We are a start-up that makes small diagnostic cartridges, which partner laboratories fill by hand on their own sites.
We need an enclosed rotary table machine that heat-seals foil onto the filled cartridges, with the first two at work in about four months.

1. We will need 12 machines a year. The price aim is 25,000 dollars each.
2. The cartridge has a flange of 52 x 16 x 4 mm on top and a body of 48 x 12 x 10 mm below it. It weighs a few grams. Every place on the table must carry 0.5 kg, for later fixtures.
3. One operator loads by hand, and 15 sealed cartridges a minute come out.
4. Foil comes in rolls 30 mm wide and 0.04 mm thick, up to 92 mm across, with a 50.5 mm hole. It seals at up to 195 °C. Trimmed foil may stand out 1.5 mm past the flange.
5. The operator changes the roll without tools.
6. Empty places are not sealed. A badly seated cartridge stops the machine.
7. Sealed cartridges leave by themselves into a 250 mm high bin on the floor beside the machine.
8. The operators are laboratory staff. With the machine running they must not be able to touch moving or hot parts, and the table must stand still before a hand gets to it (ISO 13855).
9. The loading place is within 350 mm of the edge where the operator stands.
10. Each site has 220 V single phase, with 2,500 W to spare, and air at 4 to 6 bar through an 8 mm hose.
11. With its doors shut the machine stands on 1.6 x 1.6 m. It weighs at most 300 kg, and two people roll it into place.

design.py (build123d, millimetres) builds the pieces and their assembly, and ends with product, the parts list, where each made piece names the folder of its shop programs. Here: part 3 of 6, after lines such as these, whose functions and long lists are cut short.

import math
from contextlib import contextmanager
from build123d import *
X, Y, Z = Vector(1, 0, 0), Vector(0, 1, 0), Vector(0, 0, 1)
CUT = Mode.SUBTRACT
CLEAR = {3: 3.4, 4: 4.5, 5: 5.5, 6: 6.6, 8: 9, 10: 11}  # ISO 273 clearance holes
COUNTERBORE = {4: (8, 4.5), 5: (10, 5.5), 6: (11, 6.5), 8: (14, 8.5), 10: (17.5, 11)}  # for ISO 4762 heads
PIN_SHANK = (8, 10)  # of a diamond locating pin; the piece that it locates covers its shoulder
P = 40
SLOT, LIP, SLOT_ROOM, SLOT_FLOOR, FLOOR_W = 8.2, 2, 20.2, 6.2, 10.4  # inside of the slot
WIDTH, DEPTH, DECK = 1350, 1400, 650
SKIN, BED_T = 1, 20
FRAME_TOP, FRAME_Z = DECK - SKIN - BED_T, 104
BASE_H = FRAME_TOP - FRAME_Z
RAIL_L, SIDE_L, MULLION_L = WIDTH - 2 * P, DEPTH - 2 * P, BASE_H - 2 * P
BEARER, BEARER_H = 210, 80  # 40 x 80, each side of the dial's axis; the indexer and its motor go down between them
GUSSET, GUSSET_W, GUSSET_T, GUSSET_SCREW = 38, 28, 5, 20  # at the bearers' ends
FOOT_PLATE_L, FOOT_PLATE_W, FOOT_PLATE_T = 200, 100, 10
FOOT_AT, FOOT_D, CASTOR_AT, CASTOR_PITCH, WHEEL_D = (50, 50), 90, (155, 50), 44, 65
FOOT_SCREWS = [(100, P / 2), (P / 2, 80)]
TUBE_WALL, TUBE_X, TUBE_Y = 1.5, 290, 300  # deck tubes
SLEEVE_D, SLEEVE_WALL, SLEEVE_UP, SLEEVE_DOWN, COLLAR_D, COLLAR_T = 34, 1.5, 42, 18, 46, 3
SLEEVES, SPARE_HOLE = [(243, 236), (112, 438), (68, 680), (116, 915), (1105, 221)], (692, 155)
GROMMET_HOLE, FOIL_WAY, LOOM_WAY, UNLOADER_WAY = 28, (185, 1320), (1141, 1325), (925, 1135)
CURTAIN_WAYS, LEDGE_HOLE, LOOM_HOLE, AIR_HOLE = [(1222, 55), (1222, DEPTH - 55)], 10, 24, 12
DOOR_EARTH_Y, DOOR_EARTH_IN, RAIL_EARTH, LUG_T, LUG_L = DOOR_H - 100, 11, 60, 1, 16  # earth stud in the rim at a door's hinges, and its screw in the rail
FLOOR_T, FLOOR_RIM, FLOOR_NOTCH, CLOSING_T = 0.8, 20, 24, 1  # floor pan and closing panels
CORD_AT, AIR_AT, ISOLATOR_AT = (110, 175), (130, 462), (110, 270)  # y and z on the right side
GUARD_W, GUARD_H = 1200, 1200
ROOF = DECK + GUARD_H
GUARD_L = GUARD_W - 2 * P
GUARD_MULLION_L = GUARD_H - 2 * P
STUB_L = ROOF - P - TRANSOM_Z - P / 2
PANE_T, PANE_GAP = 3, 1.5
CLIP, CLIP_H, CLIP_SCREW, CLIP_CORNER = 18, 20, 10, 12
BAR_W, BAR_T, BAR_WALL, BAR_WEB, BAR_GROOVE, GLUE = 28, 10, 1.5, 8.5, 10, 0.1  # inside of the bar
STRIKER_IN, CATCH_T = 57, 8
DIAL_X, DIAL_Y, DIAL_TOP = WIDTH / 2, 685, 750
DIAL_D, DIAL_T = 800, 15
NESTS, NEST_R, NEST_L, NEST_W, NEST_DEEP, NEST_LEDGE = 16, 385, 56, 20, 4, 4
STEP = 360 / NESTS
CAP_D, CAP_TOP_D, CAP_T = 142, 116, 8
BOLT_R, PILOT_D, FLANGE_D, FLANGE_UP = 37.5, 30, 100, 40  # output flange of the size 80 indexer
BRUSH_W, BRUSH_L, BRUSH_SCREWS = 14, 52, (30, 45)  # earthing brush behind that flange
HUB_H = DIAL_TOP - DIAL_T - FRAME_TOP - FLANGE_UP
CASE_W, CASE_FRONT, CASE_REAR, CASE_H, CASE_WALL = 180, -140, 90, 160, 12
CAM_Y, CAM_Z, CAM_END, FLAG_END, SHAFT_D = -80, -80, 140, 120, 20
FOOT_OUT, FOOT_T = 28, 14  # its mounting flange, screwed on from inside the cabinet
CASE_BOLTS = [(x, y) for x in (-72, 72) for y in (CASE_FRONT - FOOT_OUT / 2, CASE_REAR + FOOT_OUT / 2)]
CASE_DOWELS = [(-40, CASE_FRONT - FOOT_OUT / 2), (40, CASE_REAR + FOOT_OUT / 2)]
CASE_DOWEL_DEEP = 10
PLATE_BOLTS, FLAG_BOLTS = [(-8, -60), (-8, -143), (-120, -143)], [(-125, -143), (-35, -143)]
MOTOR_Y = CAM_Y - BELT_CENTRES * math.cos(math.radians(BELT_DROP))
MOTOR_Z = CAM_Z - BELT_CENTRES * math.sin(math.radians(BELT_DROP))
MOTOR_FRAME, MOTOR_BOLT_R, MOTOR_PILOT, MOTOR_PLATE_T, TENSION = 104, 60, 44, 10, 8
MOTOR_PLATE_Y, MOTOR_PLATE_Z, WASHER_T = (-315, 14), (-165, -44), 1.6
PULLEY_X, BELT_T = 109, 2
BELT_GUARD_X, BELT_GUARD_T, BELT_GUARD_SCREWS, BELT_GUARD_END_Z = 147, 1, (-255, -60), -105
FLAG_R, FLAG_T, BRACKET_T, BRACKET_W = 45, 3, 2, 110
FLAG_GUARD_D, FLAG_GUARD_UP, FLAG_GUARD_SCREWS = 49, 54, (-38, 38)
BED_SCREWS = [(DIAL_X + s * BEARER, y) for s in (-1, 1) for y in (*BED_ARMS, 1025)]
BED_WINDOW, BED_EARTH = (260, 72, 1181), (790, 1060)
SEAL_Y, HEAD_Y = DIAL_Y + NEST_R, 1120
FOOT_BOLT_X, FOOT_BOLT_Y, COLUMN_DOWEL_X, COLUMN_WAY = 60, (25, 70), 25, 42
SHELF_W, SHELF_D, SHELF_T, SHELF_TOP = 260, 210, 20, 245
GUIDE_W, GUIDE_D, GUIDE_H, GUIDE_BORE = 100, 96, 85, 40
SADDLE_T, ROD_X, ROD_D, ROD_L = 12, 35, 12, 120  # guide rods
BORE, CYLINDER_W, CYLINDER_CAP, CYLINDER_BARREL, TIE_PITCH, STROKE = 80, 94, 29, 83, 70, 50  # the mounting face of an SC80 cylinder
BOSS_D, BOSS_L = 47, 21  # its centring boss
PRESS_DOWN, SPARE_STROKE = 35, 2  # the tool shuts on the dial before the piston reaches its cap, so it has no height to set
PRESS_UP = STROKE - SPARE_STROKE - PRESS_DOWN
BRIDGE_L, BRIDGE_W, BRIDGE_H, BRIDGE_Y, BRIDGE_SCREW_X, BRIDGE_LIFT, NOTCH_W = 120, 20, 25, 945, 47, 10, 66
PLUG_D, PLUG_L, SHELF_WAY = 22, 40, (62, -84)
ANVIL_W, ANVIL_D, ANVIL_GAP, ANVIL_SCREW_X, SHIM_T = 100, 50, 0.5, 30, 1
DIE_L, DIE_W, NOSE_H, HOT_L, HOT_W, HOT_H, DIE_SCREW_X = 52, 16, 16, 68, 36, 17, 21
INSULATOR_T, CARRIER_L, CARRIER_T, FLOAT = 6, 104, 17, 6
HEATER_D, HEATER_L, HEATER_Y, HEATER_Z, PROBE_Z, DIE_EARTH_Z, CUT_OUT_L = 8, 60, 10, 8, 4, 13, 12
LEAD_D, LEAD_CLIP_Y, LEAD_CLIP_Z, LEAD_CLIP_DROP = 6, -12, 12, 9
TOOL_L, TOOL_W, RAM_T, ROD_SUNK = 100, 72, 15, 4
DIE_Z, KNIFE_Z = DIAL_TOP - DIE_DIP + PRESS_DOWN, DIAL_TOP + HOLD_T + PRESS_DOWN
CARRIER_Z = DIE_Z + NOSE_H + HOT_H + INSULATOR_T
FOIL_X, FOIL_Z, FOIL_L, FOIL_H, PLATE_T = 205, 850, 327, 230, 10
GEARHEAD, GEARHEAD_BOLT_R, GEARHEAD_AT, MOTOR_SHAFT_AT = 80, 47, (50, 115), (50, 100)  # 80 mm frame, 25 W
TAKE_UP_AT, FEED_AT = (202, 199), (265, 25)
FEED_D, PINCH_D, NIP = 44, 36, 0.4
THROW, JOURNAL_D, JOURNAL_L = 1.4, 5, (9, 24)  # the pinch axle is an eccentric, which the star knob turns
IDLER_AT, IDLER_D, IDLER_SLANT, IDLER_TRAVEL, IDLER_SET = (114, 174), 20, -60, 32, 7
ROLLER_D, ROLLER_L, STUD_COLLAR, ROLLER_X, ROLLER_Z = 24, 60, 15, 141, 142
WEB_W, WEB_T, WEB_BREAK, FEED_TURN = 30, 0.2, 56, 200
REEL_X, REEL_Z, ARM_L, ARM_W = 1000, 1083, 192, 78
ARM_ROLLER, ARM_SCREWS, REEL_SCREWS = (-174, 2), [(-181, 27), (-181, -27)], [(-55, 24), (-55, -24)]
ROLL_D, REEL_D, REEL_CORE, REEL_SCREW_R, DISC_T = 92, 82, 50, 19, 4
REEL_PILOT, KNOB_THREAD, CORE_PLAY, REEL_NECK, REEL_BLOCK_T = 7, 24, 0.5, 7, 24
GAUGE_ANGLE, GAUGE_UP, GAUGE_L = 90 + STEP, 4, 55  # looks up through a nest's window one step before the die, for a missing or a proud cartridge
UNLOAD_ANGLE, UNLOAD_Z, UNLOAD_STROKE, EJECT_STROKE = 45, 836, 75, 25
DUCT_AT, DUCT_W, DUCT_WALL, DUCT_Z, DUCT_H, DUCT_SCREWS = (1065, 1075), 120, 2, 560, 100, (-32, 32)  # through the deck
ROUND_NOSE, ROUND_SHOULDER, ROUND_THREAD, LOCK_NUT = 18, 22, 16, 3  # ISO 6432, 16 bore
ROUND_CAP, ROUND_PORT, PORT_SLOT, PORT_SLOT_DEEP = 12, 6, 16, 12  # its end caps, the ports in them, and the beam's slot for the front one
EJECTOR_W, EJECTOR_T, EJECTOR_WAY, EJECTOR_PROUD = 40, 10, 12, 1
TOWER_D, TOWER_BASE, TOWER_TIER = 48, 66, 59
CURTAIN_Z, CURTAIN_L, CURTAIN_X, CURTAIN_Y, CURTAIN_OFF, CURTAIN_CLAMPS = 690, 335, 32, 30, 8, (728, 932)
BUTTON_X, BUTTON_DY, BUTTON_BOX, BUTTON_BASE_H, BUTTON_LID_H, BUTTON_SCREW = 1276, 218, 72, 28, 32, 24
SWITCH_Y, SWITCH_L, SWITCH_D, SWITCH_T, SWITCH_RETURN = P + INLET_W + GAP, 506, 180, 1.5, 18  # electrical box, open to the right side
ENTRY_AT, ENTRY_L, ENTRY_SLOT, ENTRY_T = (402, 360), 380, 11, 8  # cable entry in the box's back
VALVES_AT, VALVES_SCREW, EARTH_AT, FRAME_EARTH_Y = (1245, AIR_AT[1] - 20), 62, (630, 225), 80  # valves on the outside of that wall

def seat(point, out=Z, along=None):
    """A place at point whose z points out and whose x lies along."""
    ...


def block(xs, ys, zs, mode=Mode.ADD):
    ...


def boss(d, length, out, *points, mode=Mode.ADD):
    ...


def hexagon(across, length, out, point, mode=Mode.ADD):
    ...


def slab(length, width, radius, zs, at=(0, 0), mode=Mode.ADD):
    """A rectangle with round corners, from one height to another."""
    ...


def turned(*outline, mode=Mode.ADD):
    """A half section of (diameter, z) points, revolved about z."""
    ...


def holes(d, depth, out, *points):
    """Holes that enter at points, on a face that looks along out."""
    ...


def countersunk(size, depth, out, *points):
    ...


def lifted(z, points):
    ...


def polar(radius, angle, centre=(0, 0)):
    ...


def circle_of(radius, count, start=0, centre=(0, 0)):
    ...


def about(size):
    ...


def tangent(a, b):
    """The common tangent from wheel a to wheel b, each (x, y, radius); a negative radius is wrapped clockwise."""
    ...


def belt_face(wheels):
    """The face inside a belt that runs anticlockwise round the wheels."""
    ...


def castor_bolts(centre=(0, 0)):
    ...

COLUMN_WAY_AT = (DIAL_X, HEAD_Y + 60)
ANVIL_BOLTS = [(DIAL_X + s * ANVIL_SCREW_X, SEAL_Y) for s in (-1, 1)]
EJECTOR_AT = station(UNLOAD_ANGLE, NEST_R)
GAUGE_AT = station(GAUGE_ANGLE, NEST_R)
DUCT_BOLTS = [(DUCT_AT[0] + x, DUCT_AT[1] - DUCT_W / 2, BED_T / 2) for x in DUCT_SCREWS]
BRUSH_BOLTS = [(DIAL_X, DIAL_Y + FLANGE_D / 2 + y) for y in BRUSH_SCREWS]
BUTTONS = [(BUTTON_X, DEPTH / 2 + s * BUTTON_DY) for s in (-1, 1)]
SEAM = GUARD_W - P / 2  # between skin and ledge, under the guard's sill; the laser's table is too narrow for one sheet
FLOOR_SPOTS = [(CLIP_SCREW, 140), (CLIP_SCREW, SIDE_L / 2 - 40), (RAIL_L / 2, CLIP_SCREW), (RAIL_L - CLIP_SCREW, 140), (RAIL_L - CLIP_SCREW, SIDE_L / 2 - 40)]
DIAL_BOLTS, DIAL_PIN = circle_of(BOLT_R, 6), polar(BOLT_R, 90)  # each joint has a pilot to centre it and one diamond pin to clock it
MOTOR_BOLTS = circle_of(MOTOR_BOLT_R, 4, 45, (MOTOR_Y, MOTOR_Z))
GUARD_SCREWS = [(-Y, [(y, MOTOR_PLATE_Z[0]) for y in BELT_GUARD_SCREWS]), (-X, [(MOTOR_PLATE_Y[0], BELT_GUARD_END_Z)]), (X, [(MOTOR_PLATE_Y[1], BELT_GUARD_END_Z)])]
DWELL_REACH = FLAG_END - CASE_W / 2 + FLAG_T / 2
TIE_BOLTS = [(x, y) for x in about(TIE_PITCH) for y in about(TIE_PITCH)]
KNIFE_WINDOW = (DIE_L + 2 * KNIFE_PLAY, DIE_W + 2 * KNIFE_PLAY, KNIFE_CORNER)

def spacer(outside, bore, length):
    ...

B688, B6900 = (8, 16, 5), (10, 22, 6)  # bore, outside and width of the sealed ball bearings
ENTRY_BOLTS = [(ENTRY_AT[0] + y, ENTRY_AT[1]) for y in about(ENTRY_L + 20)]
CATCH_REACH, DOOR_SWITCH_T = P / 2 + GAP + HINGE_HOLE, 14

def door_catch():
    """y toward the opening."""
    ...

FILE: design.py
def make_door_catch():
    with BuildPart() as part:
        door_catch()
        boss(12, 6, Z, (0, CATCH_REACH, CATCH_T))
    return part.part


def make_door_switch():
    with BuildPart() as part:
        door_catch()
        slab(18, 30, 3, (CATCH_T, CATCH_T + DOOR_SWITCH_T), (0, CATCH_REACH - 7))
    return part.part


def make_door_striker():
    with BuildPart() as part:
        turned((0, 0), (12, 0), (12, P - BAR_T), (0, P - BAR_T))
        holes(5, 10, -Z, (0, 0))
    return part.part


def make_door_actuator():
    with BuildPart() as part:
        turned((0, 0), (12, 0), (12, P - BAR_T - 10), (16, P - BAR_T - 8), (16, P - BAR_T), (0, P - BAR_T))
        holes(5, 10, -Z, (0, 0))
    return part.part


def make_foot_pad():
    with BuildPart() as part:
        turned((0, 0), (FOOT_D, 0), (FOOT_D, 8), (FOOT_D - 8, 14), (44, 24), (0, 24))
        holes(9, 24, -Z, (-34, 0), (34, 0))
    return part.part


def make_foot_stem():
    with BuildPart() as part:
        turned((0, 24), (38, 24), (36, 28), (16, 30), (16, 130), (0, 130))
        hexagon(19, 10, Z, (0, 0, 29))
    return part.part


CASTOR_TRAIL, CASTOR_AXLE = 22, -58


def make_castor_fork():
    with BuildPart() as part:
        slab(CASTOR_PITCH + 16, CASTOR_PITCH + 16, 5, (-2.5, 0))
        holes(CLEAR[6], 2.5, Z, *castor_bolts())
        boss(42, 14, -Z, (0, 0, -2.5))
        with BuildSketch(Plane.XZ):
            Polygon((-15, -14), (15, -14), (CASTOR_TRAIL + 10, CASTOR_AXLE - 2), (CASTOR_TRAIL + 4, CASTOR_AXLE - 9), (CASTOR_TRAIL - 10, CASTOR_AXLE - 7), (-15, -34), align=None)
        extrude(amount=16.5, both=True)
        block((-20, 40), about(28), (-70, -19), CUT)
        boss(8, 38, Y, (CASTOR_TRAIL, -19, CASTOR_AXLE))
    return part.part


def make_castor_wheel():
    with BuildPart() as part:
        turned((8.1, -13.5), (20, -13.5), (24, -10), (48, -10), (50, -13), (WHEEL_D - 6, -13), (WHEEL_D, -9), (WHEEL_D, 9), (WHEEL_D - 6, 13), (50, 13), (48, 10), (24, 10), (20, 13.5), (8.1, 13.5))
    return part.part


def make_grommet(hole, t):
    with BuildPart() as part:
        turned((hole - 3.6, 2), (hole + 3, 2), (hole + 5, 0), (hole, 0), (hole, -t), (hole + 1.2, -t), (hole - 1.6, -t - 2.5), (hole - 3.6, -t - 2.5))
    return part.part


# Roller-gear cam indexer, size 80: z = 0 at its top face, x along the cam

TURRET_SHAFT, TURRET_R, FOLLOWER_D, CAM_SHAFT, CAM_HALF = 45, 54, 13, 25, 35
OUTPUT_BEARING, CAM_BEARING = (45, 75, 20), (25, 52, 15)  # tapered rollers 32009 and 30205
OUTPUT_BEARINGS, CAM_BEARING_X = (-14, -CASE_H + 14), CASE_W / 2 - 12
CAM_CENTRE = (0, CAM_Y, CAM_Z)

def make_indexer_housing():
    w = CASE_WALL
    with BuildPart() as part:
        slab(CASE_W, CASE_REAR - CASE_FRONT, 6, (-CASE_H, 0), (0, (CASE_FRONT + CASE_REAR) / 2))
        slab(CASE_W - 2 * w, CASE_REAR - CASE_FRONT - 2 * w + 6, 10, (w - 3 - CASE_H, 3 - w), (0, (CASE_FRONT + CASE_REAR) / 2), CUT)
        for ys in ((CASE_FRONT - FOOT_OUT, CASE_FRONT + 6), (CASE_REAR - 6, CASE_REAR + FOOT_OUT)):
            block(about(CASE_W), ys, (-FOOT_T, 0))
        holes(CLEAR[10], FOOT_T, Z, *CASE_BOLTS)
        holes(6, CASE_DOWEL_DEEP, Z, *CASE_DOWELS)
        holes(116, w, Z, (0, 0))
        boss(92, 34, Z, (0, 0, -CASE_H))
        holes(OUTPUT_BEARING[1], 20, Z, (0, 0, OUTPUT_BEARINGS[1] + 20))
        holes(60, 25, Z, (0, 0, OUTPUT_BEARINGS[1] + 20))
        holes(78, CASE_W, X, (CASE_W / 2, CAM_Y, CAM_Z))
        holes(8, w - 1, X, *[(CASE_W / 2, y, z) for y, z in PLATE_BOLTS])
        holes(8, w - 1, -X, *[(-CASE_W / 2, y, z) for y, z in FLAG_BOLTS])
        hexagon(24, 6, Y, (0, CASE_REAR, -70))  # oil sight glass
        hexagon(14, 6, Y, (50, CASE_REAR, -25))  # filler
        hexagon(14, 6, Y, (50, CASE_REAR, -140))  # drain
    return part.part


def make_indexer_top_cover():
    top = OUTPUT_BEARINGS[0]
    with BuildPart() as part:
        turned((65, 14), (132, 14), (132, 0), (116, 0), (116, -9), (88, -14), (88, top - 20), (75, top - 20), (75, top), (62, top), (62, 4), (65, 4))
        boss(10, 4, Z, *lifted(14, circle_of(60, 6, 30)))
    return part.part


def make_indexer_side_cover():
    with BuildPart() as part:
        turned((40, 8), (90, 8), (90, 0), (78, 0), (78, -12), (64, -12), (64, -27), (52, -27), (52, -12), (36, -12), (36, 1), (40, 1))
        with PolarLocations(37, 4, 45):
            with Locations((0, 0, 8)):
                Cylinder(5, 8, mode=CUT)
                Cylinder(4.25, 8, align=(Align.CENTER, Align.CENTER, Align.MAX))
    return part.part


def make_lip_seal(outside, shaft, width):
    with BuildPart() as part:
        turned((shaft + 0.1, 0), (shaft + 3, 0), (shaft + 3, width - 2), (outside - 4, width - 2), (outside - 4, 0), (outside, 0), (outside, width), (shaft + 4, width), (shaft + 0.1, width - 3))
    return part.part


def make_bearing_cup(bearing):
    """Its thick end on z = 0."""
    bore, outside, width = bearing
    with BuildPart() as part:
        turned((outside - 11, 0), (outside, 0), (outside, width), (outside - 4, width))
    return part.part


def make_bearing_cone(bearing):
    """With its rollers, as the ring that they sweep."""
    bore, outside, width = bearing
    with BuildPart() as part:
        turned((bore, 0.5), (outside - 11, 0.5), (outside - 4.2, width), (bore, width))
    return part.part


def make_indexer_turret():
    low, high = OUTPUT_BEARINGS[1] + 20, OUTPUT_BEARINGS[0] - 20
    with BuildPart() as part:
        turned((0, low - 20), (TURRET_SHAFT, low - 20), (TURRET_SHAFT, low), (55, low), (55, CAM_Z - 13), (78, CAM_Z - 13), (78, CAM_Z + 13), (55, CAM_Z + 13), (55, high), (TURRET_SHAFT, high), (TURRET_SHAFT, 20),
               (FLANGE_D, 20), (FLANGE_D, FLANGE_UP), (PILOT_D - 0.03, FLANGE_UP), (PILOT_D - 0.03, FLANGE_UP + 5), (PILOT_D - 2, FLANGE_UP + 6), (0, FLANGE_UP + 6))
        for k in range(NESTS):
            ray = Vector(polar(1, (k + 0.5) * STEP))
            boss(FOLLOWER_D, TURRET_R - 38, ray, ray * 38 + Z * CAM_Z)
        holes(8, FLANGE_UP - 20, Z, *lifted(FLANGE_UP, DIAL_BOLTS))
        holes(*PIN_SHANK, Z, (*DIAL_PIN, FLANGE_UP))
    return part.part


def keyway(middle):
    with BuildSketch(Plane.XZ.offset(3.5 - SHAFT_D / 2)) as sketch:
        with Locations((0, middle)):
            SlotOverall(25, 6, rotation=90)
    extrude(sketch.sketch, -5, mode=CUT)


def make_indexer_cam():
    """The globoidal cam on its shaft along z, as the body that its rib's root sweeps."""
    reach, shoulder = TURRET_R + 1, CAM_BEARING_X - CAM_BEARING[2]
    rim = -CAM_Y - math.sqrt(reach**2 - CAM_HALF**2)
    side = [(rim, CAM_HALF), (rim, CAM_HALF + 6), (16, CAM_HALF + 6), (16, shoulder), (CAM_SHAFT / 2, shoulder), (CAM_SHAFT / 2, PULLEY_X), (SHAFT_D / 2, PULLEY_X)]
    with BuildPart() as part:
        with BuildSketch(Plane.XZ):
            with BuildLine():
                Polyline(*side, (SHAFT_D / 2, CAM_END), (0, CAM_END), (0, -FLAG_END), (SHAFT_D / 2, -FLAG_END), *[(r, -z) for r, z in reversed(side)])
                ThreePointArc((rim, -CAM_HALF), (-CAM_Y - reach, 0), (rim, CAM_HALF))
            make_face()
        revolve(axis=Axis.Z)
        keyway(PULLEY_X + 15)
        holes(8, 18, -Z, (0, 0, -FLAG_END))
    return part.part


def make_index_motor():
    """Gearhead, finned motor, brake hood and terminal box, behind z = 0."""
    with BuildPart() as part:
        slab(MOTOR_FRAME, MOTOR_FRAME, 10, (-82, 0))
        turned((0, -82), (102, -82), (102, -215), (104, -215), (104, -262), (90, -272), (0, -272))
        with BuildSketch(Plane.XY.offset(-90)):
            with PolarLocations(51, 24, 7.5):
                Rectangle(10, 5)
        extrude(amount=-118, mode=CUT)
        block(about(56), (-82, -44), (-175, -105))
        boss(MOTOR_PILOT, 4, Z, (0, 0))
        holes(SHAFT_D + 0.1, 44, Z, (0, 0, 4))
        holes(8, 16, Z, *circle_of(MOTOR_BOLT_R, 4, 45))
    return part.part


def make_index_motor_shaft():
    end = CAM_END - CASE_W / 2
    with BuildPart() as part:
        turned((0, -39.9), (SHAFT_D, -39.9), (SHAFT_D, end - 1), (SHAFT_D - 2, end), (0, end))
        keyway(PULLEY_X - CASE_W / 2 + 15)
    return part.part


def tip_radius(teeth):
    """Of an HTD 5M pulley."""
    return 5 * teeth / math.tau - 0.57


def pulley(teeth, hub, hub_l, width, cheek):
    tip = tip_radius(teeth)
    turned((0, 1), (hub, 1), (hub, hub_l), (2 * tip + 6, hub_l), (2 * tip + 6, hub_l + cheek), (2 * tip, hub_l + cheek), (2 * tip, hub_l + cheek + width), (2 * tip + 6, hub_l + cheek + width), (2 * tip + 6, hub_l + 2 * cheek + width), (0, hub_l + 2 * cheek + width))
    boss(3, width, Z, *lifted(hub_l + cheek, circle_of(tip - 0.6, teeth)), mode=CUT)


def make_index_pulley(hub):
    """A wide hub holds a torque limiter."""
    with BuildPart() as part:
        pulley(36, hub, 12, 16, 1.5)
        boss(30, 1, Z, (0, 0))
        holes(SHAFT_D, 31, -Z, (0, 0))
        block(about(6), (0, SHAFT_D / 2 + 2.8), (0, 31), CUT)
        holes(5, (hub - SHAFT_D) / 2, Y, (0, hub / 2, 7))
    return part.part


def belt(wheels, width):
    extrude(belt_face([(x, y, r + BELT_T) for x, y, r in wheels]), width, Z)
    extrude(belt_face(wheels), width, Z, mode=CUT)


def make_index_belt():
    with BuildPart() as part:
        belt([(CAM_Y, CAM_Z, tip_radius(36)), (MOTOR_Y, MOTOR_Z, tip_radius(36))], 15)
    return part.part


def make_round_sensor(length):
    """M12 x 1, its face on z = 0."""
    with BuildPart() as part:
        turned((0, 0), (11, 0), (12, -0.5), (12, -length), (0, -length))
    return part.part


def make_earthing_brush():
    """y from the tip of its sprung carbon."""
    with BuildPart() as part:
        block(about(BRUSH_W), (4, BRUSH_L), (0, BRUSH_W))
        block(about(6), (0, 4), (4, BRUSH_W - 4))
        holes(CLEAR[5], BRUSH_W, -Z, *[(0, y) for y in BRUSH_SCREWS])
    return part.part


def make_sensor_tail():
    with BuildPart() as part:
        turned((0, 0), (11, 0), (11, -12), (6, -20), (0, -20))
    return part.part


# Press cylinder: z up from its mounting face

CYLINDER_L = 2 * CYLINDER_CAP + CYLINDER_BARREL
PISTON_ROD_D, PORT_D = 25, 16.7  # G3/8
ROD_SHOULDER = -35 - PRESS_UP
JOINT_L, JOINT_STUD = 66, RAM_T - 1


def cylinder_cap(inner):
    """inner: the face that closes the barrel."""
    slab(CYLINDER_W, CYLINDER_W, 8, (0, CYLINDER_CAP))
    holes(PORT_D, 12, Y, (0, CYLINDER_W / 2, CYLINDER_CAP / 2))
    holes(7, 20, Y, (0, CYLINDER_W / 2, CYLINDER_CAP / 2))
    holes(7, CYLINDER_CAP / 2 + 3, Z if inner else -Z, (0, 30, inner))


def make_cylinder_front_cap():
    with BuildPart() as part:
        cylinder_cap(CYLINDER_CAP)
        boss(BOSS_D - 0.1, BOSS_L, -Z, (0, 0))
        holes(PISTON_ROD_D + 0.1, CYLINDER_CAP + BOSS_L, Z, (0, 0, CYLINDER_CAP))
        holes(10, 17, -Z, *TIE_BOLTS)
    return part.part


def make_cylinder_rear_cap():
    with BuildPart() as part:
        cylinder_cap(0)
        holes(17, 6, Z, *lifted(CYLINDER_CAP, TIE_BOLTS))
        holes(10, 17, Z, *lifted(CYLINDER_CAP, TIE_BOLTS))
        holes(GUIDE_BORE, 3, Z, (0, 0, CYLINDER_CAP))
    return part.part


def make_cylinder_barrel():
    with BuildPart() as part:
        with BuildSketch():
            Circle(BORE / 2 + 4)
            with PolarLocations(TIE_PITCH / math.sqrt(2) - 4, 4, 45):
                SlotOverall(26, 17)
            Circle(BORE / 2, mode=CUT)
        extrude(amount=CYLINDER_BARREL)
    return part.part


def make_piston_rod():
    low = CYLINDER_CAP + PRESS_DOWN + SPARE_STROKE
    high = low + CYLINDER_BARREL - STROKE
    with BuildPart() as part:
        turned((0, ROD_SHOULDER - 40), (18, ROD_SHOULDER - 40), (20, ROD_SHOULDER - 39), (20, ROD_SHOULDER), (PISTON_ROD_D, ROD_SHOULDER), (PISTON_ROD_D, low), (BORE - 0.1, low), (BORE - 0.1, high), (0, high))
    return part.part


def make_reed_switch():
    with BuildPart() as part:
        slab(9, 26, 2, (0, 7))
    return part.part


def make_speed_controller():
    with BuildPart() as part:
        boss(PORT_D, 9, -Z, (0, 0))
        hexagon(19, 6, Z, (0, 0, 0))
        turned((0, 6), (15, 6), (15, 36), (8, 36), (8, 46), (0, 46))
        boss(14, 24, X, (0, 0, 28))
    return part.part


def make_floating_joint():
    with BuildPart() as part:
        turned((0, -JOINT_STUD), (16, -JOINT_STUD), (16, 9), (32, 9), (36, 12), (36, JOINT_L - 14), (30, JOINT_L - 11), (30, JOINT_L), (0, JOINT_L))
        hexagon(24, 8, Z, (0, 0, 0))
        holes(20, 26, Z, (0, 0, JOINT_L))
    return part.part


def make_cartridge_heater():
    with BuildPart() as part:
        boss(HEATER_D - 0.04, HEATER_L, -Z, (0, 0))
    return part.part


def make_thermocouple():
    with BuildPart() as part:
        boss(4, 6, -Z, (0, 0))
        hexagon(7, 4, Z, (0, 0, 0))
        boss(4, 8, Z, (0, 0, 4))
    return part.part


def make_thermal_cut_out():
    with BuildPart() as part:
        boss(4, 6, -Z, (0, 0))
        hexagon(14, 4, Z, (0, 0, 0))
        boss(14, CUT_OUT_L - 4, Z, (0, 0, 4))
    return part.part


def make_heater_plug():
    with BuildPart() as part:
        turned((0, 0), (PLUG_D - 2, 0), (PLUG_D, -1), (PLUG_D, -PLUG_L + 10), (14, -PLUG_L + 6), (14, -PLUG_L), (0, -PLUG_L))
    return part.part


# Round cylinders to ISO 6432: z toward the rod, from the shoulder of the nose

def round_length(stroke):
    return 62 + stroke


def round_switches(stroke):
    middle = -round_length(0) / 2
    return middle, middle - stroke


def round_ports(stroke):
    return -ROUND_PORT, ROUND_PORT - round_length(stroke)


def make_round_cylinder(stroke):
    end = -round_length(stroke)
    with BuildPart() as part:
        turned((6.1, ROUND_NOSE), (16, ROUND_NOSE), (16, 0), (20, 0), (20, end), (0, end), (0, end + ROUND_CAP), (16, end + ROUND_CAP), (16, -ROUND_CAP), (6.1, -ROUND_CAP))
        boss(9, 16, Y, *[(0, 8.5, z) for z in round_ports(stroke)])
        for z in round_switches(stroke):
            block(about(7), (9, 16), (z - 8, z + 8))  # reed switch
    return part.part


def make_round_rod(stroke):
    """As it stands when drawn in."""
    back = ROUND_CAP - round_length(stroke)
    with BuildPart() as part:
        turned((0, back), (15.9, back), (15.9, -ROUND_CAP - stroke), (6, -ROUND_CAP - stroke), (6, ROUND_SHOULDER + ROUND_THREAD), (0, ROUND_SHOULDER + ROUND_THREAD))
    return part.part


# Foil drive

SHAFT_OFF = (0, MOTOR_SHAFT_AT[1] - GEARHEAD_AT[1])
GEARHEAD_L, FOIL_MOTOR_L = 51, 118
FOIL_WHEELS = [(*MOTOR_SHAFT_AT, tip_radius(20)), (*FEED_AT, tip_radius(20)), (*TAKE_UP_AT, tip_radius(16)), (*IDLER_AT, IDLER_D / 2)]


def make_foil_motor():
    with BuildPart() as part:
        slab(GEARHEAD, GEARHEAD, 6, (0, GEARHEAD_L))
        turned((0, GEARHEAD_L), (76, GEARHEAD_L), (76, FOIL_MOTOR_L - 5), (68, FOIL_MOTOR_L), (0, FOIL_MOTOR_L))
        block(about(46), (-40, -25), (FOIL_MOTOR_L - 40, FOIL_MOTOR_L - 6))
        boss(20, 14, -Y, (0, -36, FOIL_MOTOR_L - 22))
        boss(34, 3, -Z, SHAFT_OFF)
        holes(10.1, 23, -Z, (*SHAFT_OFF, -3))
        holes(CLEAR[5], GEARHEAD_L, -Z, *circle_of(GEARHEAD_BOLT_R, 4, 45))
    return part.part


def make_foil_motor_shaft():
    with BuildPart() as part:
        boss(10, 51.9, Z, (0, 0, -32))
        block(about(10), (4.5, 5), (-32, -PLATE_T - 1), CUT)
    return part.part


def make_foil_pulley(teeth):
    with BuildPart() as part:
        pulley(teeth, 22, 9, 11, 1)
        boss(13, 1, Z, (0, 0))
        holes(10, 22, -Z, (0, 0))
        holes(4, 8, Y, (0, 11, 5))
    return part.part


def make_foil_belt():
    with BuildPart() as part:
        belt(FOIL_WHEELS, 9)
    return part.part


def make_idler_hub():
    with BuildPart() as part:
        turned((6.1, 0), (14, 0), (14, 9.4), (10, 9.4), (10, 21.6), (14, 21.6), (14, 23), (6.1, 23))
    return part.part


def make_idler_wheel():
    with BuildPart() as part:
        spacer(IDLER_D, 10.1, 12)
    return part.part


def make_feed_roller_core():
    with BuildPart() as part:
        turned((12, 0), (24, 0), (24, 10), (30, 10), (30, 46), (12, 46))
        holes(4, 8, Y, (0, 12, 5))
    return part.part


def make_feed_roller_tyre():
    with BuildPart() as part:
        spacer(FEED_D, 30, 36)
    return part.part


def make_star_knob():
    with BuildPart() as part:
        boss(16, 12, Z, (0, 0))
        with BuildSketch(Plane.XY.offset(12)) as star:
            Circle(22)
            with PolarLocations(26, 5, 5):
                Circle(10, mode=CUT)
            fillet(star.vertices(), 2.5)
        extrude(amount=13)
        holes(JOURNAL_D, 15, -Z, (0, 0))
        holes(4, 6, Y, (0, 8, 6))
    return part.part


def make_foil_roll():
    with BuildPart() as part:
        spacer(ROLL_D, REEL_CORE + CORE_PLAY, WEB_W)
    return part.part


def web(wheels, end=None):
    """Foil that runs from the first wheel to the last, and on round that to end; x and y are the machine's x and z."""
    with BuildSketch() as sketch:
        with BuildLine():
            tips = []
            for grow in (0, WEB_T):
                runs = [tangent((*a[:2], a[2] + grow), (*b[:2], b[2] + grow)) for a, b in zip(wheels, wheels[1:])]
                onwards = [run[0] for run in runs[1:]] + ([Vector(end) + X * grow] if end else [])
                for start, stop in runs:
                    Line(start, stop)
                for (start, stop), onward in zip(runs, onwards):
                    TangentArc(stop, onward, tangent=stop - start)
                tips.append((runs[0][0], onwards[-1] if end else runs[-1][1]))
            for a, b in zip(*tips):
                Line(a, b)
        make_face()
    extrude(sketch.sketch, WEB_W, Z)


def web_wheel(x):
    return DIAL_X + x, DECK + ROLLER_Z, -ROLLER_D / 2 - WEB_T


def make_fresh_foil():
    """From the roll to the tool."""
    with BuildPart() as part:
        web([(REEL_X, REEL_Z, ROLL_D / 2), (REEL_X + ARM_ROLLER[0], REEL_Z + ARM_ROLLER[1], ROLLER_D / 2), web_wheel(ROLLER_X), web_wheel(WEB_BREAK)])
    return part.part


def make_waste_foil():
    """From the tool to the nip, with the window that the last stroke left."""
    x, z, radius = FOIL_X + FEED_AT[0], FOIL_Z + FEED_AT[1], NIP - FEED_D / 2
    with BuildPart() as part:
        web([web_wheel(-WEB_BREAK), web_wheel(-ROLLER_X), (x, z, radius)], (x + radius, z))
        with BuildSketch(Plane(origin=(DIAL_X - (WEB_BREAK + ROLLER_X) / 2, DECK + ROLLER_Z, WEB_W / 2), x_dir=X, z_dir=-Y)):
            RectangleRounded(*KNIFE_WINDOW)
        extrude(amount=ROLLER_D, mode=CUT)
    return part.part


# Controls

def barbs(width, length, z):
    """Two catches under a cut-out of that width."""
    with BuildSketch(Plane.XZ) as sketch:
        for s in (-1, 1):
            Polygon(*[(s * (width / 2 + x), z + dz) for x, dz in ((-1, 0), (0.5, 0), (-0.5, -6), (-1, -6))][::s], align=None)
    extrude(sketch.sketch, length / 2, both=True)


def make_panel_unit(cut, rim, depth):
    """A screen or a controller, clipped into its cut-out."""
    with BuildPart() as part:
        slab(cut[0] + 2 * rim, cut[1] + 2 * rim, 2, (0, 6))
        slab(0.8 * cut[0], 0.66 * cut[1], 1, (5, 6), mode=CUT)
        slab(cut[0] - 0.4, cut[1] - 0.4, 1, (-depth, 0))
        barbs(cut[0], 16, -SKIN)
    return part.part


def make_panel_button(head, high):
    with BuildPart() as part:
        turned((0, -42), (19, -42), (19, -14), (22, -14), (22, 0), (29, 0), (29, high - 9), (head, high - 9), (head, high - 2), (head - 6, high), (0, high))
    return part.part


def make_tower_base():
    with BuildPart() as part:
        turned((0, -12), (8, -12), (8, 0), (TOWER_D - 10, 0), (TOWER_D, 12), (TOWER_D, TOWER_BASE), (0, TOWER_BASE))
    return part.part


def make_tower_lamp():
    with BuildPart() as part:
        turned((0, 0), (TOWER_D, 0), (TOWER_D, TOWER_TIER - 3), (TOWER_D - 3, TOWER_TIER), (0, TOWER_TIER))
    return part.part


CURTAIN_CAP = 9


def curtain_section():
    """Its beams leave along y."""
    with BuildSketch() as sketch:
        RectangleRounded(CURTAIN_X, CURTAIN_Y, 4)
        with Locations((4, -CURTAIN_Y / 2), (-CURTAIN_X / 2, 0), (CURTAIN_X / 2, 0)):
            Rectangle(5, 5, mode=CUT)
    return sketch.sketch


def make_curtain_bar():
    with BuildPart() as part:
        extrude(curtain_section(), CURTAIN_L - 2 * CURTAIN_CAP)
        block(about(14), (CURTAIN_Y / 2 - 2, CURTAIN_Y), (0, CURTAIN_L), CUT)
    return part.part


def make_curtain_window():
    with BuildPart() as part:
        block(about(14), (CURTAIN_Y / 2 - 2, CURTAIN_Y / 2), (0, CURTAIN_L - 2 * CURTAIN_CAP))
    return part.part


def make_curtain_cap():
    with BuildPart() as part:
        extrude(curtain_section(), CURTAIN_CAP)
    return part.part


def make_curtain_plug():
    with BuildPart() as part:
        turned((0, 0), (12, 0), (12, -6), (15, -6), (15, -15), (10, -15), (8, -24), (0, -24))
    return part.part


def make_curtain_clamp():
    """Open toward the beams, with a rib in each side groove of the bar; its back wall lies toward -x."""
    wall = 5
    with BuildPart() as part:
        slab(CURTAIN_X + CURTAIN_OFF + wall, CURTAIN_Y + 2 * wall, 3, about(25), ((wall - CURTAIN_OFF) / 2, 0))
        slab(CURTAIN_X + 0.2, CURTAIN_Y + 0.1, 3, about(25), (0, -0.05), CUT)
        block((-CURTAIN_X / 2 - 0.1, CURTAIN_X), (2.4, CURTAIN_Y), about(25), CUT)
        for s in (-1, 1):
            block(sorted((s * (CURTAIN_X / 2 - 2), s * (CURTAIN_X / 2 + 1))), (-2.4, 2.4), about(25))
        countersunk(5, CURTAIN_OFF, X, (-CURTAIN_X / 2 - 0.1, P / 2 - CURTAIN_Y / 2, 0))
        holes(11.5, CURTAIN_X + wall + 0.1, X, (CURTAIN_X / 2 + wall, P / 2 - CURTAIN_Y / 2, 0))
        holes(5, wall, -Y, (10, -CURTAIN_Y / 2 - wall, 0))
    return part.part


def make_button_box():
    with BuildPart() as part:
        slab(BUTTON_BOX, BUTTON_BOX, 5, (0, BUTTON_BASE_H))
        slab(BUTTON_BOX - 6, BUTTON_BOX - 6, 3, (9, BUTTON_BASE_H), mode=CUT)
        holes(LEDGE_HOLE + 6, 9, -Z, (0, 0))
        holes(4, 9, -Z, (0, -BUTTON_SCREW), (0, BUTTON_SCREW))
    return part.part


def make_button_lid():
    with BuildPart() as part:
        slab(BUTTON_BOX, BUTTON_BOX, 5, (0, BUTTON_LID_H))
        fillet(part.edges().group_by(Axis.Z)[-1], 2.5)
        slab(BUTTON_BOX - 6, BUTTON_BOX - 6, 3, (0, BUTTON_LID_H - 3), mode=CUT)
        holes(22, BUTTON_LID_H, -Z, (0, 0))
        holes(6, 2, Z, *[(x, y, BUTTON_LID_H) for x in about(BUTTON_BOX - 14) for y in about(BUTTON_BOX - 14)])
    return part.part


def make_button_bezel():
    with BuildPart() as part:
        turned((0, -42), (22, -42), (22, 0), (30, 0), (30, 10), (28, 12), (24, 12), (24, 6), (0, 6))
    return part.part


def make_button_cap():
    with BuildPart() as part:
        boss(23.8, 6.5, Z, (0, 0))
    return part.part


def make_module(width, height, depth, poles):
    """A unit for the 35 mm DIN rail, with a row of screw terminals on each shoulder. z = 0 is the rail's base."""
    shoulder = min(0.7 * depth, depth - 12)
    with BuildPart() as part:
        block(about(width), about(height), (3, shoulder))
        block(about(width), about(0.55 * height), (shoulder, depth))
        block(about(width), about(35.2), (6.5, 7.5), CUT)
        block(about(width), about(33.8), (0, 7), CUT)
        holes(4, 5, Z, *[((k + 0.5) * width / poles - width / 2, s * 0.4 * height, shoulder) for k in range(poles) for s in (-1, 1)])
        slab(0.6 * width, 0.25 * height, 1, (depth - 1.5, depth), mode=CUT)
    return part.part


VALVE_PITCH, VALVES = 24, 4


def make_valve_bank():
    """A dump valve and three 5/2 valves on their manifold."""
    with BuildPart() as part:
        block(about(2 * VALVES_SCREW + 16), about(58), (0, 24))
        for k in range(VALVES):
            x = (k - (VALVES - 1) / 2) * VALVE_PITCH
            block((x - 11, x + 11), (-40, 34), (24, 58))
            block((x - 10, x + 10), (-78, -40), (26, 74))
            boss(12, 16, Z, (x, -9, 58), (x, 9, 58))
        boss(14, 26, Z, (VALVES_SCREW - 4, 20, 24))
        boss(13, 17, X, (VALVES_SCREW - 4, 20, SWITCH_Y - AIR_AT[0]))  # inlet
        block((-VALVES_SCREW + 8, -VALVES_SCREW + 38), (29, 64), (0, 22))  # pressure switch
        holes(CLEAR[5], 24, -Z, (-VALVES_SCREW, 0), (VALVES_SCREW, 0))
    return part.part


def make_regulator_body():
    """About its air ports, which lie along y."""
    with BuildPart() as part:
        slab(40, 40, 4, about(44))
        boss(30, 12, Z, (0, 0, 22))
        boss(14, 18, Y, (0, 20))
    return part.part


def make_regulator_knob():
    with BuildPart() as part:
        turned((0, 0), (28, 0), (28, 28), (24, 32), (0, 32))
        boss(4, 26, Z, *lifted(6, circle_of(15, 8)), mode=CUT)
    return part.part


def make_filter_bowl():
    with BuildPart() as part:
        turned((31, 0), (35, 0), (35, -52), (22, -64), (9, -64), (9, -76), (0, -76), (0, -61), (21, -61), (31, -51))
    return part.part


def make_slide_valve():
    with BuildPart() as part:
        turned((0, 0), (18, 0), (18, 5), (27, 5), (27, 11), (24, 13), (24, 27), (27, 29), (27, 35), (0, 35))
    return part.part


def make_hose_fitting():
    with BuildPart() as part:
        hexagon(17, 10, Z, (0, 0, 0))
        boss(14, 14, Z, (0, 0, 10))
    return part.part


def make_cord_gland():
    with BuildPart() as part:
        boss(20, 10, -Z, (0, 0))
        hexagon(24, 5, Z, (0, 0, 0))
        turned((0, 5), (23, 5), (23, 18), (15, 25), (0, 25))
        holes(10, 35, Z, (0, 0, 25))
    return part.part


def make_lead_gland():
    with BuildPart() as part:
        turned((0, -8), (12, -8), (12, 7), (16.8, 7), (16.8, 16), (12, 22), (0, 22))
        hexagon(15, 3.5, Z, (0, 0, 0))
        holes(LEAD_D + 0.2, 30, Z, (0, 0, 22))
    return part.part


def make_cable_entry():
    with BuildPart() as part:
        slab(ENTRY_L + 36, 36, 4, (0, ENTRY_T))
        slab(ENTRY_L, ENTRY_SLOT, 2, (0, ENTRY_T), mode=CUT)
        holes(CLEAR[5], ENTRY_T, -Z, *[(y - ENTRY_AT[0], 0) for y, _ in ENTRY_BOLTS])
    return part.part


ISOLATOR_W, ISOLATOR_D, ISOLATOR_NECK = 48, 60, 9


def make_isolator_body():
    """Shrouded, behind its panel."""
    with BuildPart() as part:
        slab(ISOLATOR_W, ISOLATOR_W, 4, (-ISOLATOR_D, 0))
        boss(22, ISOLATOR_NECK, Z, (0, 0))
        boss(6, 10, Z, (0, 0, ISOLATOR_NECK))
        holes(3, 8, Z, (0, 0, ISOLATOR_NECK + 10))
    return part.part


def make_isolator_handle():
    with BuildPart() as part:
        boss(44, 4, Z, (0, 0))
        slab(12, 44, 5, (4, 20))
        holes(6.1, 10, -Z, (0, 0))
        holes(CLEAR[3], 20, -Z, (0, 0))
        holes(6.5, 8, Z, (0, 0, 20))
        holes(6, 12, X, (6, 13, 12))  # for a padlock
    return part.part


def make_mains_plug():
    with BuildPart() as part:
        slab(40, 36, 8, (0, 26))
        boss(14, 24, -X, (-20, 0, 13))
        for y, z in ((-8, 8), (8, 8), (0, 19)):
            block((20, 40), (y - 0.9, y + 0.9), (z - 4, z + 4))
    return part.part


def make_hose_coupling():
    with BuildPart() as part:
        turned((0, 0), (14, 0), (14, 26), (13, 26), (13, 34), (11, 36), (11, 46), (0, 46))
    return part.part


# Layout, in the order of assembly: where each copy stands, what it moves with and how it comes in
# Screws and studs on the dial, the shafts and the ram go in with threadlocker; those in the hot die with a heat-proof one.

places, bodies, joins, steps = {}, {"frame": []}, [], [[]]
joints, stops, loops = [], [], []


def put(name, *where, on="frame"):
    """Sets copies of a piece at these places, on a body, and gives their names."""
    known = places.setdefault(name, [])
    names = [f"{name}-{len(known) + k + 1}" for k in range(len(where))]
    known += where
    bodies.setdefault(on, []).extend(names)
    return names


def step(copies, way=None, travel=30, **more):
    steps[-1].append({"put": copies, **({} if way is None else {"from": way, "travel": travel}), **more})
    return copies


def fit(name, where, way=None, travel=30, on="frame", **more):
    """One piece in a step of its own: one copy, or a list of copies that don't touch."""
    names = step(put(name, *(where if isinstance(where, list) else [where]), on=on), way, travel, **more)
    return names if isinstance(where, list) else names[0]


@contextmanager
def group(name, way=None, travel=30, **more):
    """What is built aside, and then comes in as one."""
    steps.append([])
    yield
    inside = steps.pop()
    steps[-1].append({"group": name, "steps": inside})
    step(["@" + name], way, travel, **more)


def screws(kind, d, length, out, points, on="frame", travel=None):
    return fit(f"{kind} screw M{d}x{length}", [seat(p, out) for p in points], out, travel or length + 2, on)


def bolts_from_below(points, washers=False):
    """Up through the bed plate, from inside the cabinet."""
    if washers:
        fit("Washer", [seat(p, -Z) for p in lifted(FRAME_TOP, points)], -Z, 100)
    screws("Cap", 8, 40, -Z, lifted(FRAME_TOP - washers * WASHER_T, points), travel=100)


def nuts(name, out, points, on="frame", travel=15):
    return fit(name, [seat(p, out) for p in points], out, travel, on)


def pressed(names, holder):
    joins.extend([name, holder, "press"] for name in names)
    return names


def grommets(hole, sheet, out, points):
    joins.extend([grommet, sheet, "snap"] for grommet in fit(f"Grommet {hole}", [seat(p, out) for p in points], out, 10))


lugs = {}


def earth_lug(name, point, out, along, on="frame", path=None):
    """A ring lug, and where its wire leaves it."""
    fit("Ring lug", seat(point, out, along), on=on, path=path or [out * 15])
    lugs[name] = Vector(point) + along * LUG_L + out * 2.1


def frame_earth(name, point, out):
    """On a slot nut whose teeth bite through the anodising."""
    path = [out * 25, -Z * 70]
    earth_lug(name, point, out, -Z, path=path)
    fit("Button screw M5x8", seat(point + out * LUG_T, out), path=path)


def quarter_turn(name, point, out, along):
    return fit(name, seat(point, out, along), out, 8, turn={"at": point, "axis": out, "angle": 90})


def slot_nuts(d, out, along, points):
    for point in points:
        quarter_turn(f"Slot nut M{d}", Vector(point), out, along)


def hinge(name, at, axis, span=None, on="frame", **more):
    joints.append({"name": name, "type": "hinge", "on": on, "moves": name, "at": at, "axis": axis, **({"range": span} if span else {}), **more})


def slide(name, at, axis, span, on="frame", **more):
    joints.append({"name": name, "type": "slide", "on": on, "moves": name, "at": at, "axis": axis, "range": span, **more})


def rail(name, start, along, length, across, way=None, travel=30):
    """A profile with a button-head screw in each end; the heads slide into the slots of its neighbours, and are tightened through the key holes."""
    start = Vector(start)
    with group(f"{name} {len(places.get(name, [])) + 1} with screws".lower(), way, travel):
        fit(name, seat(start, along, across))
        screws("Button", 8, 20, -along, [start - along * LIP])
        screws("Button", 8, 20, along, [start + along * (length + LIP)])


def strip(start, along, out, length):
    copy = fit(f"Slot strip {length:g}", seat(start, along, out.cross(along)), out, 6)
    strips.append((copy, Vector(start) + along * length / 2 - out * P / 2))


def profile_at(point):
    """The copy of profile whose axis runs through a point."""
    for name, length in PROFILES.items():
        for k, place in enumerate(places[name]):
            local = Plane(place).to_local_coords(point)
            if math.hypot(local.X, local.Y) < 1 and 0 < local.Z < length:
                return f"{name}-{k + 1}"


PROFILES = {"Base post": BASE_H, "Base rail": RAIL_L, "Side rail": SIDE_L, "Base mullion": MULLION_L, "Guard post": GUARD_H, "Guard sill": GUARD_L, "Guard header": GUARD_L, "Guard mullion": GUARD_MULLION_L, "Guard stub": STUB_L, "Bearer": SIDE_L}
H = P / 2
FRONT_Y, REAR_Y, LOW, HIGH, SILL, HEADER = H, DEPTH - H, FRAME_Z + H, FRAME_TOP - H, DECK + H, ROOF - H
strips = []


def glaze(name, t, spots, size, corner, along, up, out, fittings=None):
    """A panel on quarter-turn clips, in the opening of that size that begins at corner, on the frame's middle plane."""
    corner, points = Vector(corner), []
    for x, y in spots:
        inward = up if y == CLIP_SCREW else -up if y == size[1] - CLIP_SCREW else along if x == CLIP_SCREW else -along
        points.append(corner + along * x + up * y)
        quarter_turn("Panel clip", points[-1] - inward * CLIP_SCREW, inward, out.cross(inward))
    normal = along.cross(up)
    place = seat(corner + out * (CLIP / 2 + (0 if normal.dot(out) > 0 else t)), normal, along)
    if fittings:
        with group(name.lower() + " with fittings", out, 90):
            fit(name, place)
            fittings()
    else:
        fit(name, place, out, 90)
    screws("Button", 5, 16 if t == PANE_T else 12, out, [p + out * (CLIP / 2 + t) for p in points])

def lay_base():
    rail("Base rail", (P, FRONT_Y, LOW), X, RAIL_L, Z)
    rail("Base mullion", (WIDTH / 2, FRONT_Y, FRAME_Z + P), Z, MULLION_L, X, X, WIDTH)
    rail("Base rail", (P, FRONT_Y, HIGH), X, RAIL_L, Z, X, WIDTH)
    for x in (DIAL_X - BEARER, DIAL_X + BEARER):
        rail("Bearer", (x, P, HIGH), Y, SIDE_L, Z, X, WIDTH)
    rail("Base rail", (P, REAR_Y, HIGH), X, RAIL_L, Z, X, WIDTH)
    rail("Base mullion", (WIDTH / 2, REAR_Y, FRAME_Z + P), Z, MULLION_L, X, X, WIDTH)
    rail("Base rail", (P, REAR_Y, LOW), X, RAIL_L, Z, X, WIDTH)
    fit("Base post", [Pos(x, y, FRAME_Z) for x in (H, WIDTH - H) for y in (FRONT_Y, REAR_Y)], Z, BASE_H + 10)
    for side, x in (("left", H), ("right", WIDTH - H)):
        with group(f"{side} side of the base", Z, BASE_H + 10):
            rail("Side rail", (x, P, LOW), Y, SIDE_L, Z)
            rail("Base mullion", (x, DEPTH / 2, FRAME_Z + P), Z, MULLION_L, X, Y, DEPTH)
            rail("Side rail", (x, P, HIGH), Y, SIDE_L, Z, Y, DEPTH)
    for side in (-X, X):
        for y, along in ((P, Y), (DEPTH - P, -Y)):
            corner = Vector(DIAL_X, y, HIGH) + side * (BEARER + H)
            slot_nuts(6, along, X, [corner + side * GUSSET_SCREW])
            slot_nuts(6, side, Y, [corner + along * GUSSET_SCREW])
            fit("Gusset", seat(corner, side.cross(along), side), Z)
            for leg, out in ((side, along), (along, side)):
                screws("Button", 6, 12, out, [corner + leg * GUSSET_SCREW + out * GUSSET_T], travel=50)
    for corner, s in (((P, P, LOW), 1), ((WIDTH - P, DEPTH - P, LOW), -1)):
        glaze("Floor pan", FLOOR_T, FLOOR_SPOTS, (RAIL_L, SIDE_L), corner, X * s, Y * s, -Z)
    under = FRAME_Z - FOOT_PLATE_T
    for (sx, sy), swivel in (((1, 1), 90), ((-1, 1), -90), ((1, -1), 90), ((-1, -1), 90)):
        corner = Vector(0 if sx > 0 else WIDTH, 0 if sy > 0 else DEPTH)

        def at(spot, z):
            return corner + Vector(sx * spot[0], sy * spot[1], z)

        slot_nuts(6, -Z, X, [at(FOOT_SCREWS[0], FRAME_Z)])
        slot_nuts(6, -Z, Y, [at(FOOT_SCREWS[1], FRAME_Z)])
        fit("Foot plate", seat(at((0, 0), under if sx == sy else FRAME_Z), Z * sx * sy, X * sx), -Z)
        screws("Cap", 8, 20, -Z, [at((H, H), under)])
        screws("Cap", 6, 20, -Z, [at(spot, under) for spot in FOOT_SCREWS])
        castor = Pos(at(CASTOR_AT, under)) * Rot(0, 0, swivel)
        step(put("Castor fork", castor) + put("Castor wheel", castor * Pos(CASTOR_TRAIL, 0, CASTOR_AXLE) * Rot(90, 0, 0)), -Z)
        for spot in castor_bolts(CASTOR_AT):
            screws("Button", 6, 12, -Z, [at(spot, under - 2.5)], travel=16)
        with group(f"foot {len(places['Foot plate'])}", -Z, 40):
            step(put("Foot pad", Pos(at(FOOT_AT, 0))) + put("Foot stem", Pos(at(FOOT_AT, 0))))
            fit("Thin nut M16", Pos(at(FOOT_AT, under - 8)), Z, 45)


OUTPUT = Vector(DIAL_X, DIAL_Y, FRAME_TOP)
CAM, MOTOR = OUTPUT + Vector(CAM_CENTRE), OUTPUT + Vector(CASE_W / 2, MOTOR_Y, MOTOR_Z)
DWELL_SWITCH = OUTPUT + Vector(-CASE_W / 2 - DWELL_REACH, CAM_Y, CAM_Z - FLAG_R - 2)


def lay_indexer():
    output_bearings = [seat(OUTPUT + Z * OUTPUT_BEARINGS[0], -Z), seat(OUTPUT + Z * OUTPUT_BEARINGS[1], Z)]
    cam_bearings = [seat(CAM + X * s * CAM_BEARING_X, -X * s) for s in (-1, 1)]
    step(put("Indexer housing", Pos(OUTPUT)) + put("Indexer top cover", Pos(OUTPUT)) + put("Output seal", Pos(OUTPUT + Z * 4))
         + put("Indexer side cover", *[seat(CAM + X * s * CASE_W / 2, X * s, Y) for s in (-1, 1)]) + put("Cam seal", *[seat(CAM + X * s * (CASE_W / 2 + 1), X * s) for s in (-1, 1)])
         + put("Output bearing cup", *output_bearings) + put("Cam bearing cup", *cam_bearings)
         + put("Indexer turret", Pos(OUTPUT), on="dial") + put("Output bearing cone", *output_bearings, on="dial")
         + put("Indexer cam", seat(CAM, X, Y), on="cam") + put("Cam bearing cone", *cam_bearings, on="cam"))
    pressed(fit("Dowel", [Pos(OUTPUT + Vector(x, y, -CASE_DOWEL_DEEP)) for x, y in CASE_DOWELS], Z, 15), "Indexer housing-1")
    with group("index motor on its plate", X, 60):
        fit("Motor plate", seat(OUTPUT + X * CASE_W / 2, X, Y))
        step(put("Index motor", seat(MOTOR, X, Y)) + put("Index motor shaft", seat(MOTOR, X, Y), on="index motor"), -X, 60)
        screws("Cap", 8, 20, X, [OUTPUT + Vector(CASE_W / 2 + MOTOR_PLATE_T, y, z) for y, z in MOTOR_BOLTS])
    slots = [OUTPUT + Vector(CASE_W / 2 + MOTOR_PLATE_T, y, z) for y, z in PLATE_BOLTS]
    fit("Washer", [seat(p, X) for p in slots], X)
    screws("Cap", 8, 20, X, [p + X * WASHER_T for p in slots])
    for name, body, centre in (("Index pulley", "cam", CAM + X * PULLEY_X), ("Limiter pulley", "index motor", MOTOR + X * (PULLEY_X - CASE_W / 2))):
        fit("Key", seat(centre + X * 15 + Z * (SHAFT_D / 2 - 3.5), Z, X), Z, 10, body)
        fit(name, seat(centre, X, Y), X, 40, body)
        screws("Set", 5, 8, Z, [centre + X * 7 + Z * (SHAFT_D / 2 + 2.5 + 8)], body, 22)
    fit("Index belt", seat(OUTPUT + X * (PULLEY_X + 14), X, Y), in_place="wound")
    fit("Belt guard", seat(OUTPUT + X * BELT_GUARD_X, -X, -Y), X, 60)
    for out, spots in GUARD_SCREWS:
        way = Vector(0, out.X, out.Y)
        screws("Button", 4, 8, way, [OUTPUT + Vector((CASE_W + MOTOR_PLATE_T) / 2, y, z) + way * BELT_GUARD_T for y, z in spots])
    root = OUTPUT + Vector(-CASE_W / 2, CAM_Y, -CASE_H - 3)
    shelf = root - X * DWELL_REACH
    with group("dwell bracket with nuts", -X, 40):
        bracket = fit("Dwell bracket", seat(root, -X, -Y))
        pressed(nuts("Clinch nut M4", Z, [shelf + Vector(0, y, BRACKET_T) for y in FLAG_GUARD_SCREWS]), bracket)
    screws("Cap", 8, 12, -X, [OUTPUT + Vector(-CASE_W / 2 - BRACKET_T, y, z) for y, z in FLAG_BOLTS])
    fit("Dwell switch", Pos(DWELL_SWITCH), -Z, 40)
    nuts("Thin nut M12", Z, [shelf + Z * BRACKET_T], travel=36)
    nuts("Thin nut M12", -Z, [shelf], travel=25)
    fit("Dwell flag", seat(CAM - X * FLAG_END, -X, -Z), -X, 20, "cam")
    screws("Cap", 8, 16, -X, [CAM - X * (FLAG_END + FLAG_T)], "cam")
    fit("Flag guard", seat(root - X * FLAG_GUARD_D, X, Y), -X, 55)
    screws("Button", 4, 8, -Z, [shelf + Vector(0, y, -BELT_GUARD_T) for y in FLAG_GUARD_SCREWS])
    hinge("dial", OUTPUT, -Z)
    hinge("cam", CAM, X)
    hinge("index motor", MOTOR, X)


def lay_bed():
    slot_nuts(6, Z, Y, lifted(FRAME_TOP, BED_SCREWS))
    with group("bed with the indexer", Z, 280):  # bolted together on the bench, and lowered between the bearers
        fit("Bed plate", Pos(0, 0, FRAME_TOP))
        earth_lug("bed", (*BED_EARTH, FRAME_TOP), -Z, X)
        screws("Button", 5, 10, -Z, [(*BED_EARTH, FRAME_TOP - LUG_T)])
        with group("indexer with its motor", -Z, 60):
            lay_indexer()
        screws("Cap", 10, 30, -Z, [OUTPUT + Vector(x, y, -FOOT_T) for x, y in CASE_BOLTS], travel=190)
        fit("Drop duct", Pos(*DUCT_AT, DUCT_Z), Y)
        screws("Button", 5, 10, Y, [Vector(p) + Vector(0, DUCT_WALL, FRAME_TOP) for p in DUCT_BOLTS])
    screws("Countersunk", 6, 30, Z, lifted(FRAME_TOP + BED_T, BED_SCREWS))


def lay_deck():
    z = FRAME_TOP + BED_T / 2
    with group("deck tubes", Z, 60):  # TIG welded, and dressed flush under the skin
        front = fit("Deck edge tube", Pos(0, FRONT_Y, z))
        long = fit("Deck long tube", [seat((x, P, z), Z, Y) for x in (H, TUBE_X, SEAM, WIDTH - H)], Y)
        cross = fit("Deck cross tube", Pos(TUBE_X + H, TUBE_Y, z), Z)
        rear = fit("Deck edge tube", Pos(0, REAR_Y, z), Y)
        joins.extend([[tube, edge, "weld"] for tube in long for edge in (front, rear)] + [[cross, tube, "weld"] for tube in long[1:3]])
    with group("deck skin", Z, 60):  # TIG welded and ground flush
        skin = fit("Deck skin", seat((0, 0, DECK), -Z, X))
        joins.append([skin, fit("Ledge", seat((0, 0, DECK), -Z, X), X), "weld"])
    for x, y in SLEEVES:
        sleeve, collar = fit("Sleeve", Pos(x, y, DECK - SLEEVE_DOWN), Z), fit("Sleeve collar", Pos(x, y, DECK), Z, 50)
        joins.extend([[sleeve, collar, "glue"], [collar, skin, "glue"]])
    grommets(GROMMET_HOLE, skin, Z, lifted(DECK, [FOIL_WAY, LOOM_WAY, UNLOADER_WAY]))
    grommets(COLUMN_WAY, skin, Z, lifted(DECK, [COLUMN_WAY_AT]))
    grommets(LEDGE_HOLE, "Ledge-1", Z, lifted(DECK, CURTAIN_WAYS + BUTTONS))


def lay_dial():
    fit("Anvil shim", Pos(DIAL_X, SEAL_Y, DECK), Z)
    fit("Anvil", Pos(DIAL_X, SEAL_Y, DECK + SHIM_T), Z)
    bolts_from_below(ANVIL_BOLTS)
    fit("Nest gauge", Pos(*GAUGE_AT, DECK + GAUGE_UP), -Z, 60)
    nuts("Thin nut M12", -Z, [(*GAUGE_AT, FRAME_TOP)], travel=60)
    nose = Pos(*EJECTOR_AT, FRAME_TOP)
    step(put("Ejector cylinder", nose) + put("Ejector rod", nose, on="ejector"), -Z, 100)
    fit("Thin nut M6", nose * Pos(0, 0, ROUND_SHOULDER), Z, 20, "ejector")
    fit("Ejector paddle", inward(unloader(NEST_R + EJECTOR_T / 2, 0, FRAME_TOP + ROUND_SHOULDER + LOCK_NUT)), Z, 20, "ejector")
    slide("ejector", nose.position, Z, [0, EJECT_STROKE])
    fit("Earthing brush", Pos(DIAL_X, DIAL_Y + FLANGE_D / 2, DECK), Y)
    screws("Cap", 5, 25, Z, lifted(DECK + BRUSH_W, BRUSH_BOLTS))
    flange_top, under = OUTPUT + Z * FLANGE_UP, OUTPUT + Z * (FLANGE_UP + HUB_H)
    pressed(fit("Diamond pin", [Pos(flange_top + Vector(DIAL_PIN))], Z, 15, "dial"), "Indexer turret-1")
    hub = fit("Dial hub", Pos(flange_top), Z, on="dial")
    pressed(fit("Diamond pin", [Pos(under + Vector(DIAL_PIN))], Z, 15, "dial"), hub)
    fit("Dial", Pos(under), Z, on="dial")
    screws("Cap", 8, 90, Z, [under + Vector(x, y, DIAL_T - COUNTERBORE[8][1]) for x, y in DIAL_BOLTS], "dial")
    fit("Dial cap", Pos(DIAL_X, DIAL_Y, DIAL_TOP), Z, on="dial")
    screws("Countersunk", 6, 20, Z, [(DIAL_X, DIAL_Y, DIAL_TOP + CAP_T)], "dial")


def column(x, height, y=HEAD_Y):
    return Vector(DIAL_X + x, y, DECK + height)


def press(x, y, z):
    return Vector(DIAL_X + x, SEAL_Y + y, z)


def foil(spot, z=0):
    """On the foil plate, z in front of its face."""
    return Vector(FOIL_X + spot[0], HEAD_Y - PLATE_T - z, FOIL_Z + spot[1])


def reel(spot=(0, 0), z=0):
    return Vector(REEL_X + spot[0], HEAD_Y - PLATE_T - z, REEL_Z + spot[1])


def facing(point):
    return seat(point, -Y, X)


def bearing(size, point, way, holder, outer, inner):
    """A ball bearing between point and its width further forward, pressed into holder from way."""
    name = {B688: "Bearing 688", B6900: "Bearing 6900"}[size]
    ring, _ = step(put(name + " outer ring", facing(point), on=outer) + put(name + " inner ring", facing(point), on=inner), way, 12)
    joins.append([ring, holder, "press"])


SHELF_Z = DECK + SHELF_TOP
CYLINDER_Z = SHELF_Z + GUIDE_H + SADDLE_T
HOT_Z = DIE_Z + NOSE_H
PORTS = [press(0, CYLINDER_W / 2, CYLINDER_Z + z) for z in (CYLINDER_CAP / 2, CYLINDER_L - CYLINDER_CAP / 2)]
REED_SWITCHES = [press(-BORE / 2 - 4, 0, CYLINDER_Z + CYLINDER_CAP + z) for z in (18, CYLINDER_BARREL - 18)]
PLUG_AT = Vector(DIAL_X, BRIDGE_Y - BRIDGE_W / 2 + 2, SHELF_Z + PLUG_D / 2)
LEAD_CLIP = press(CARRIER_L / 2, LEAD_CLIP_Y, CARRIER_Z + LEAD_CLIP_Z)


def tool(z, spots):
    return [press(x, y, z) for x, y in spots]
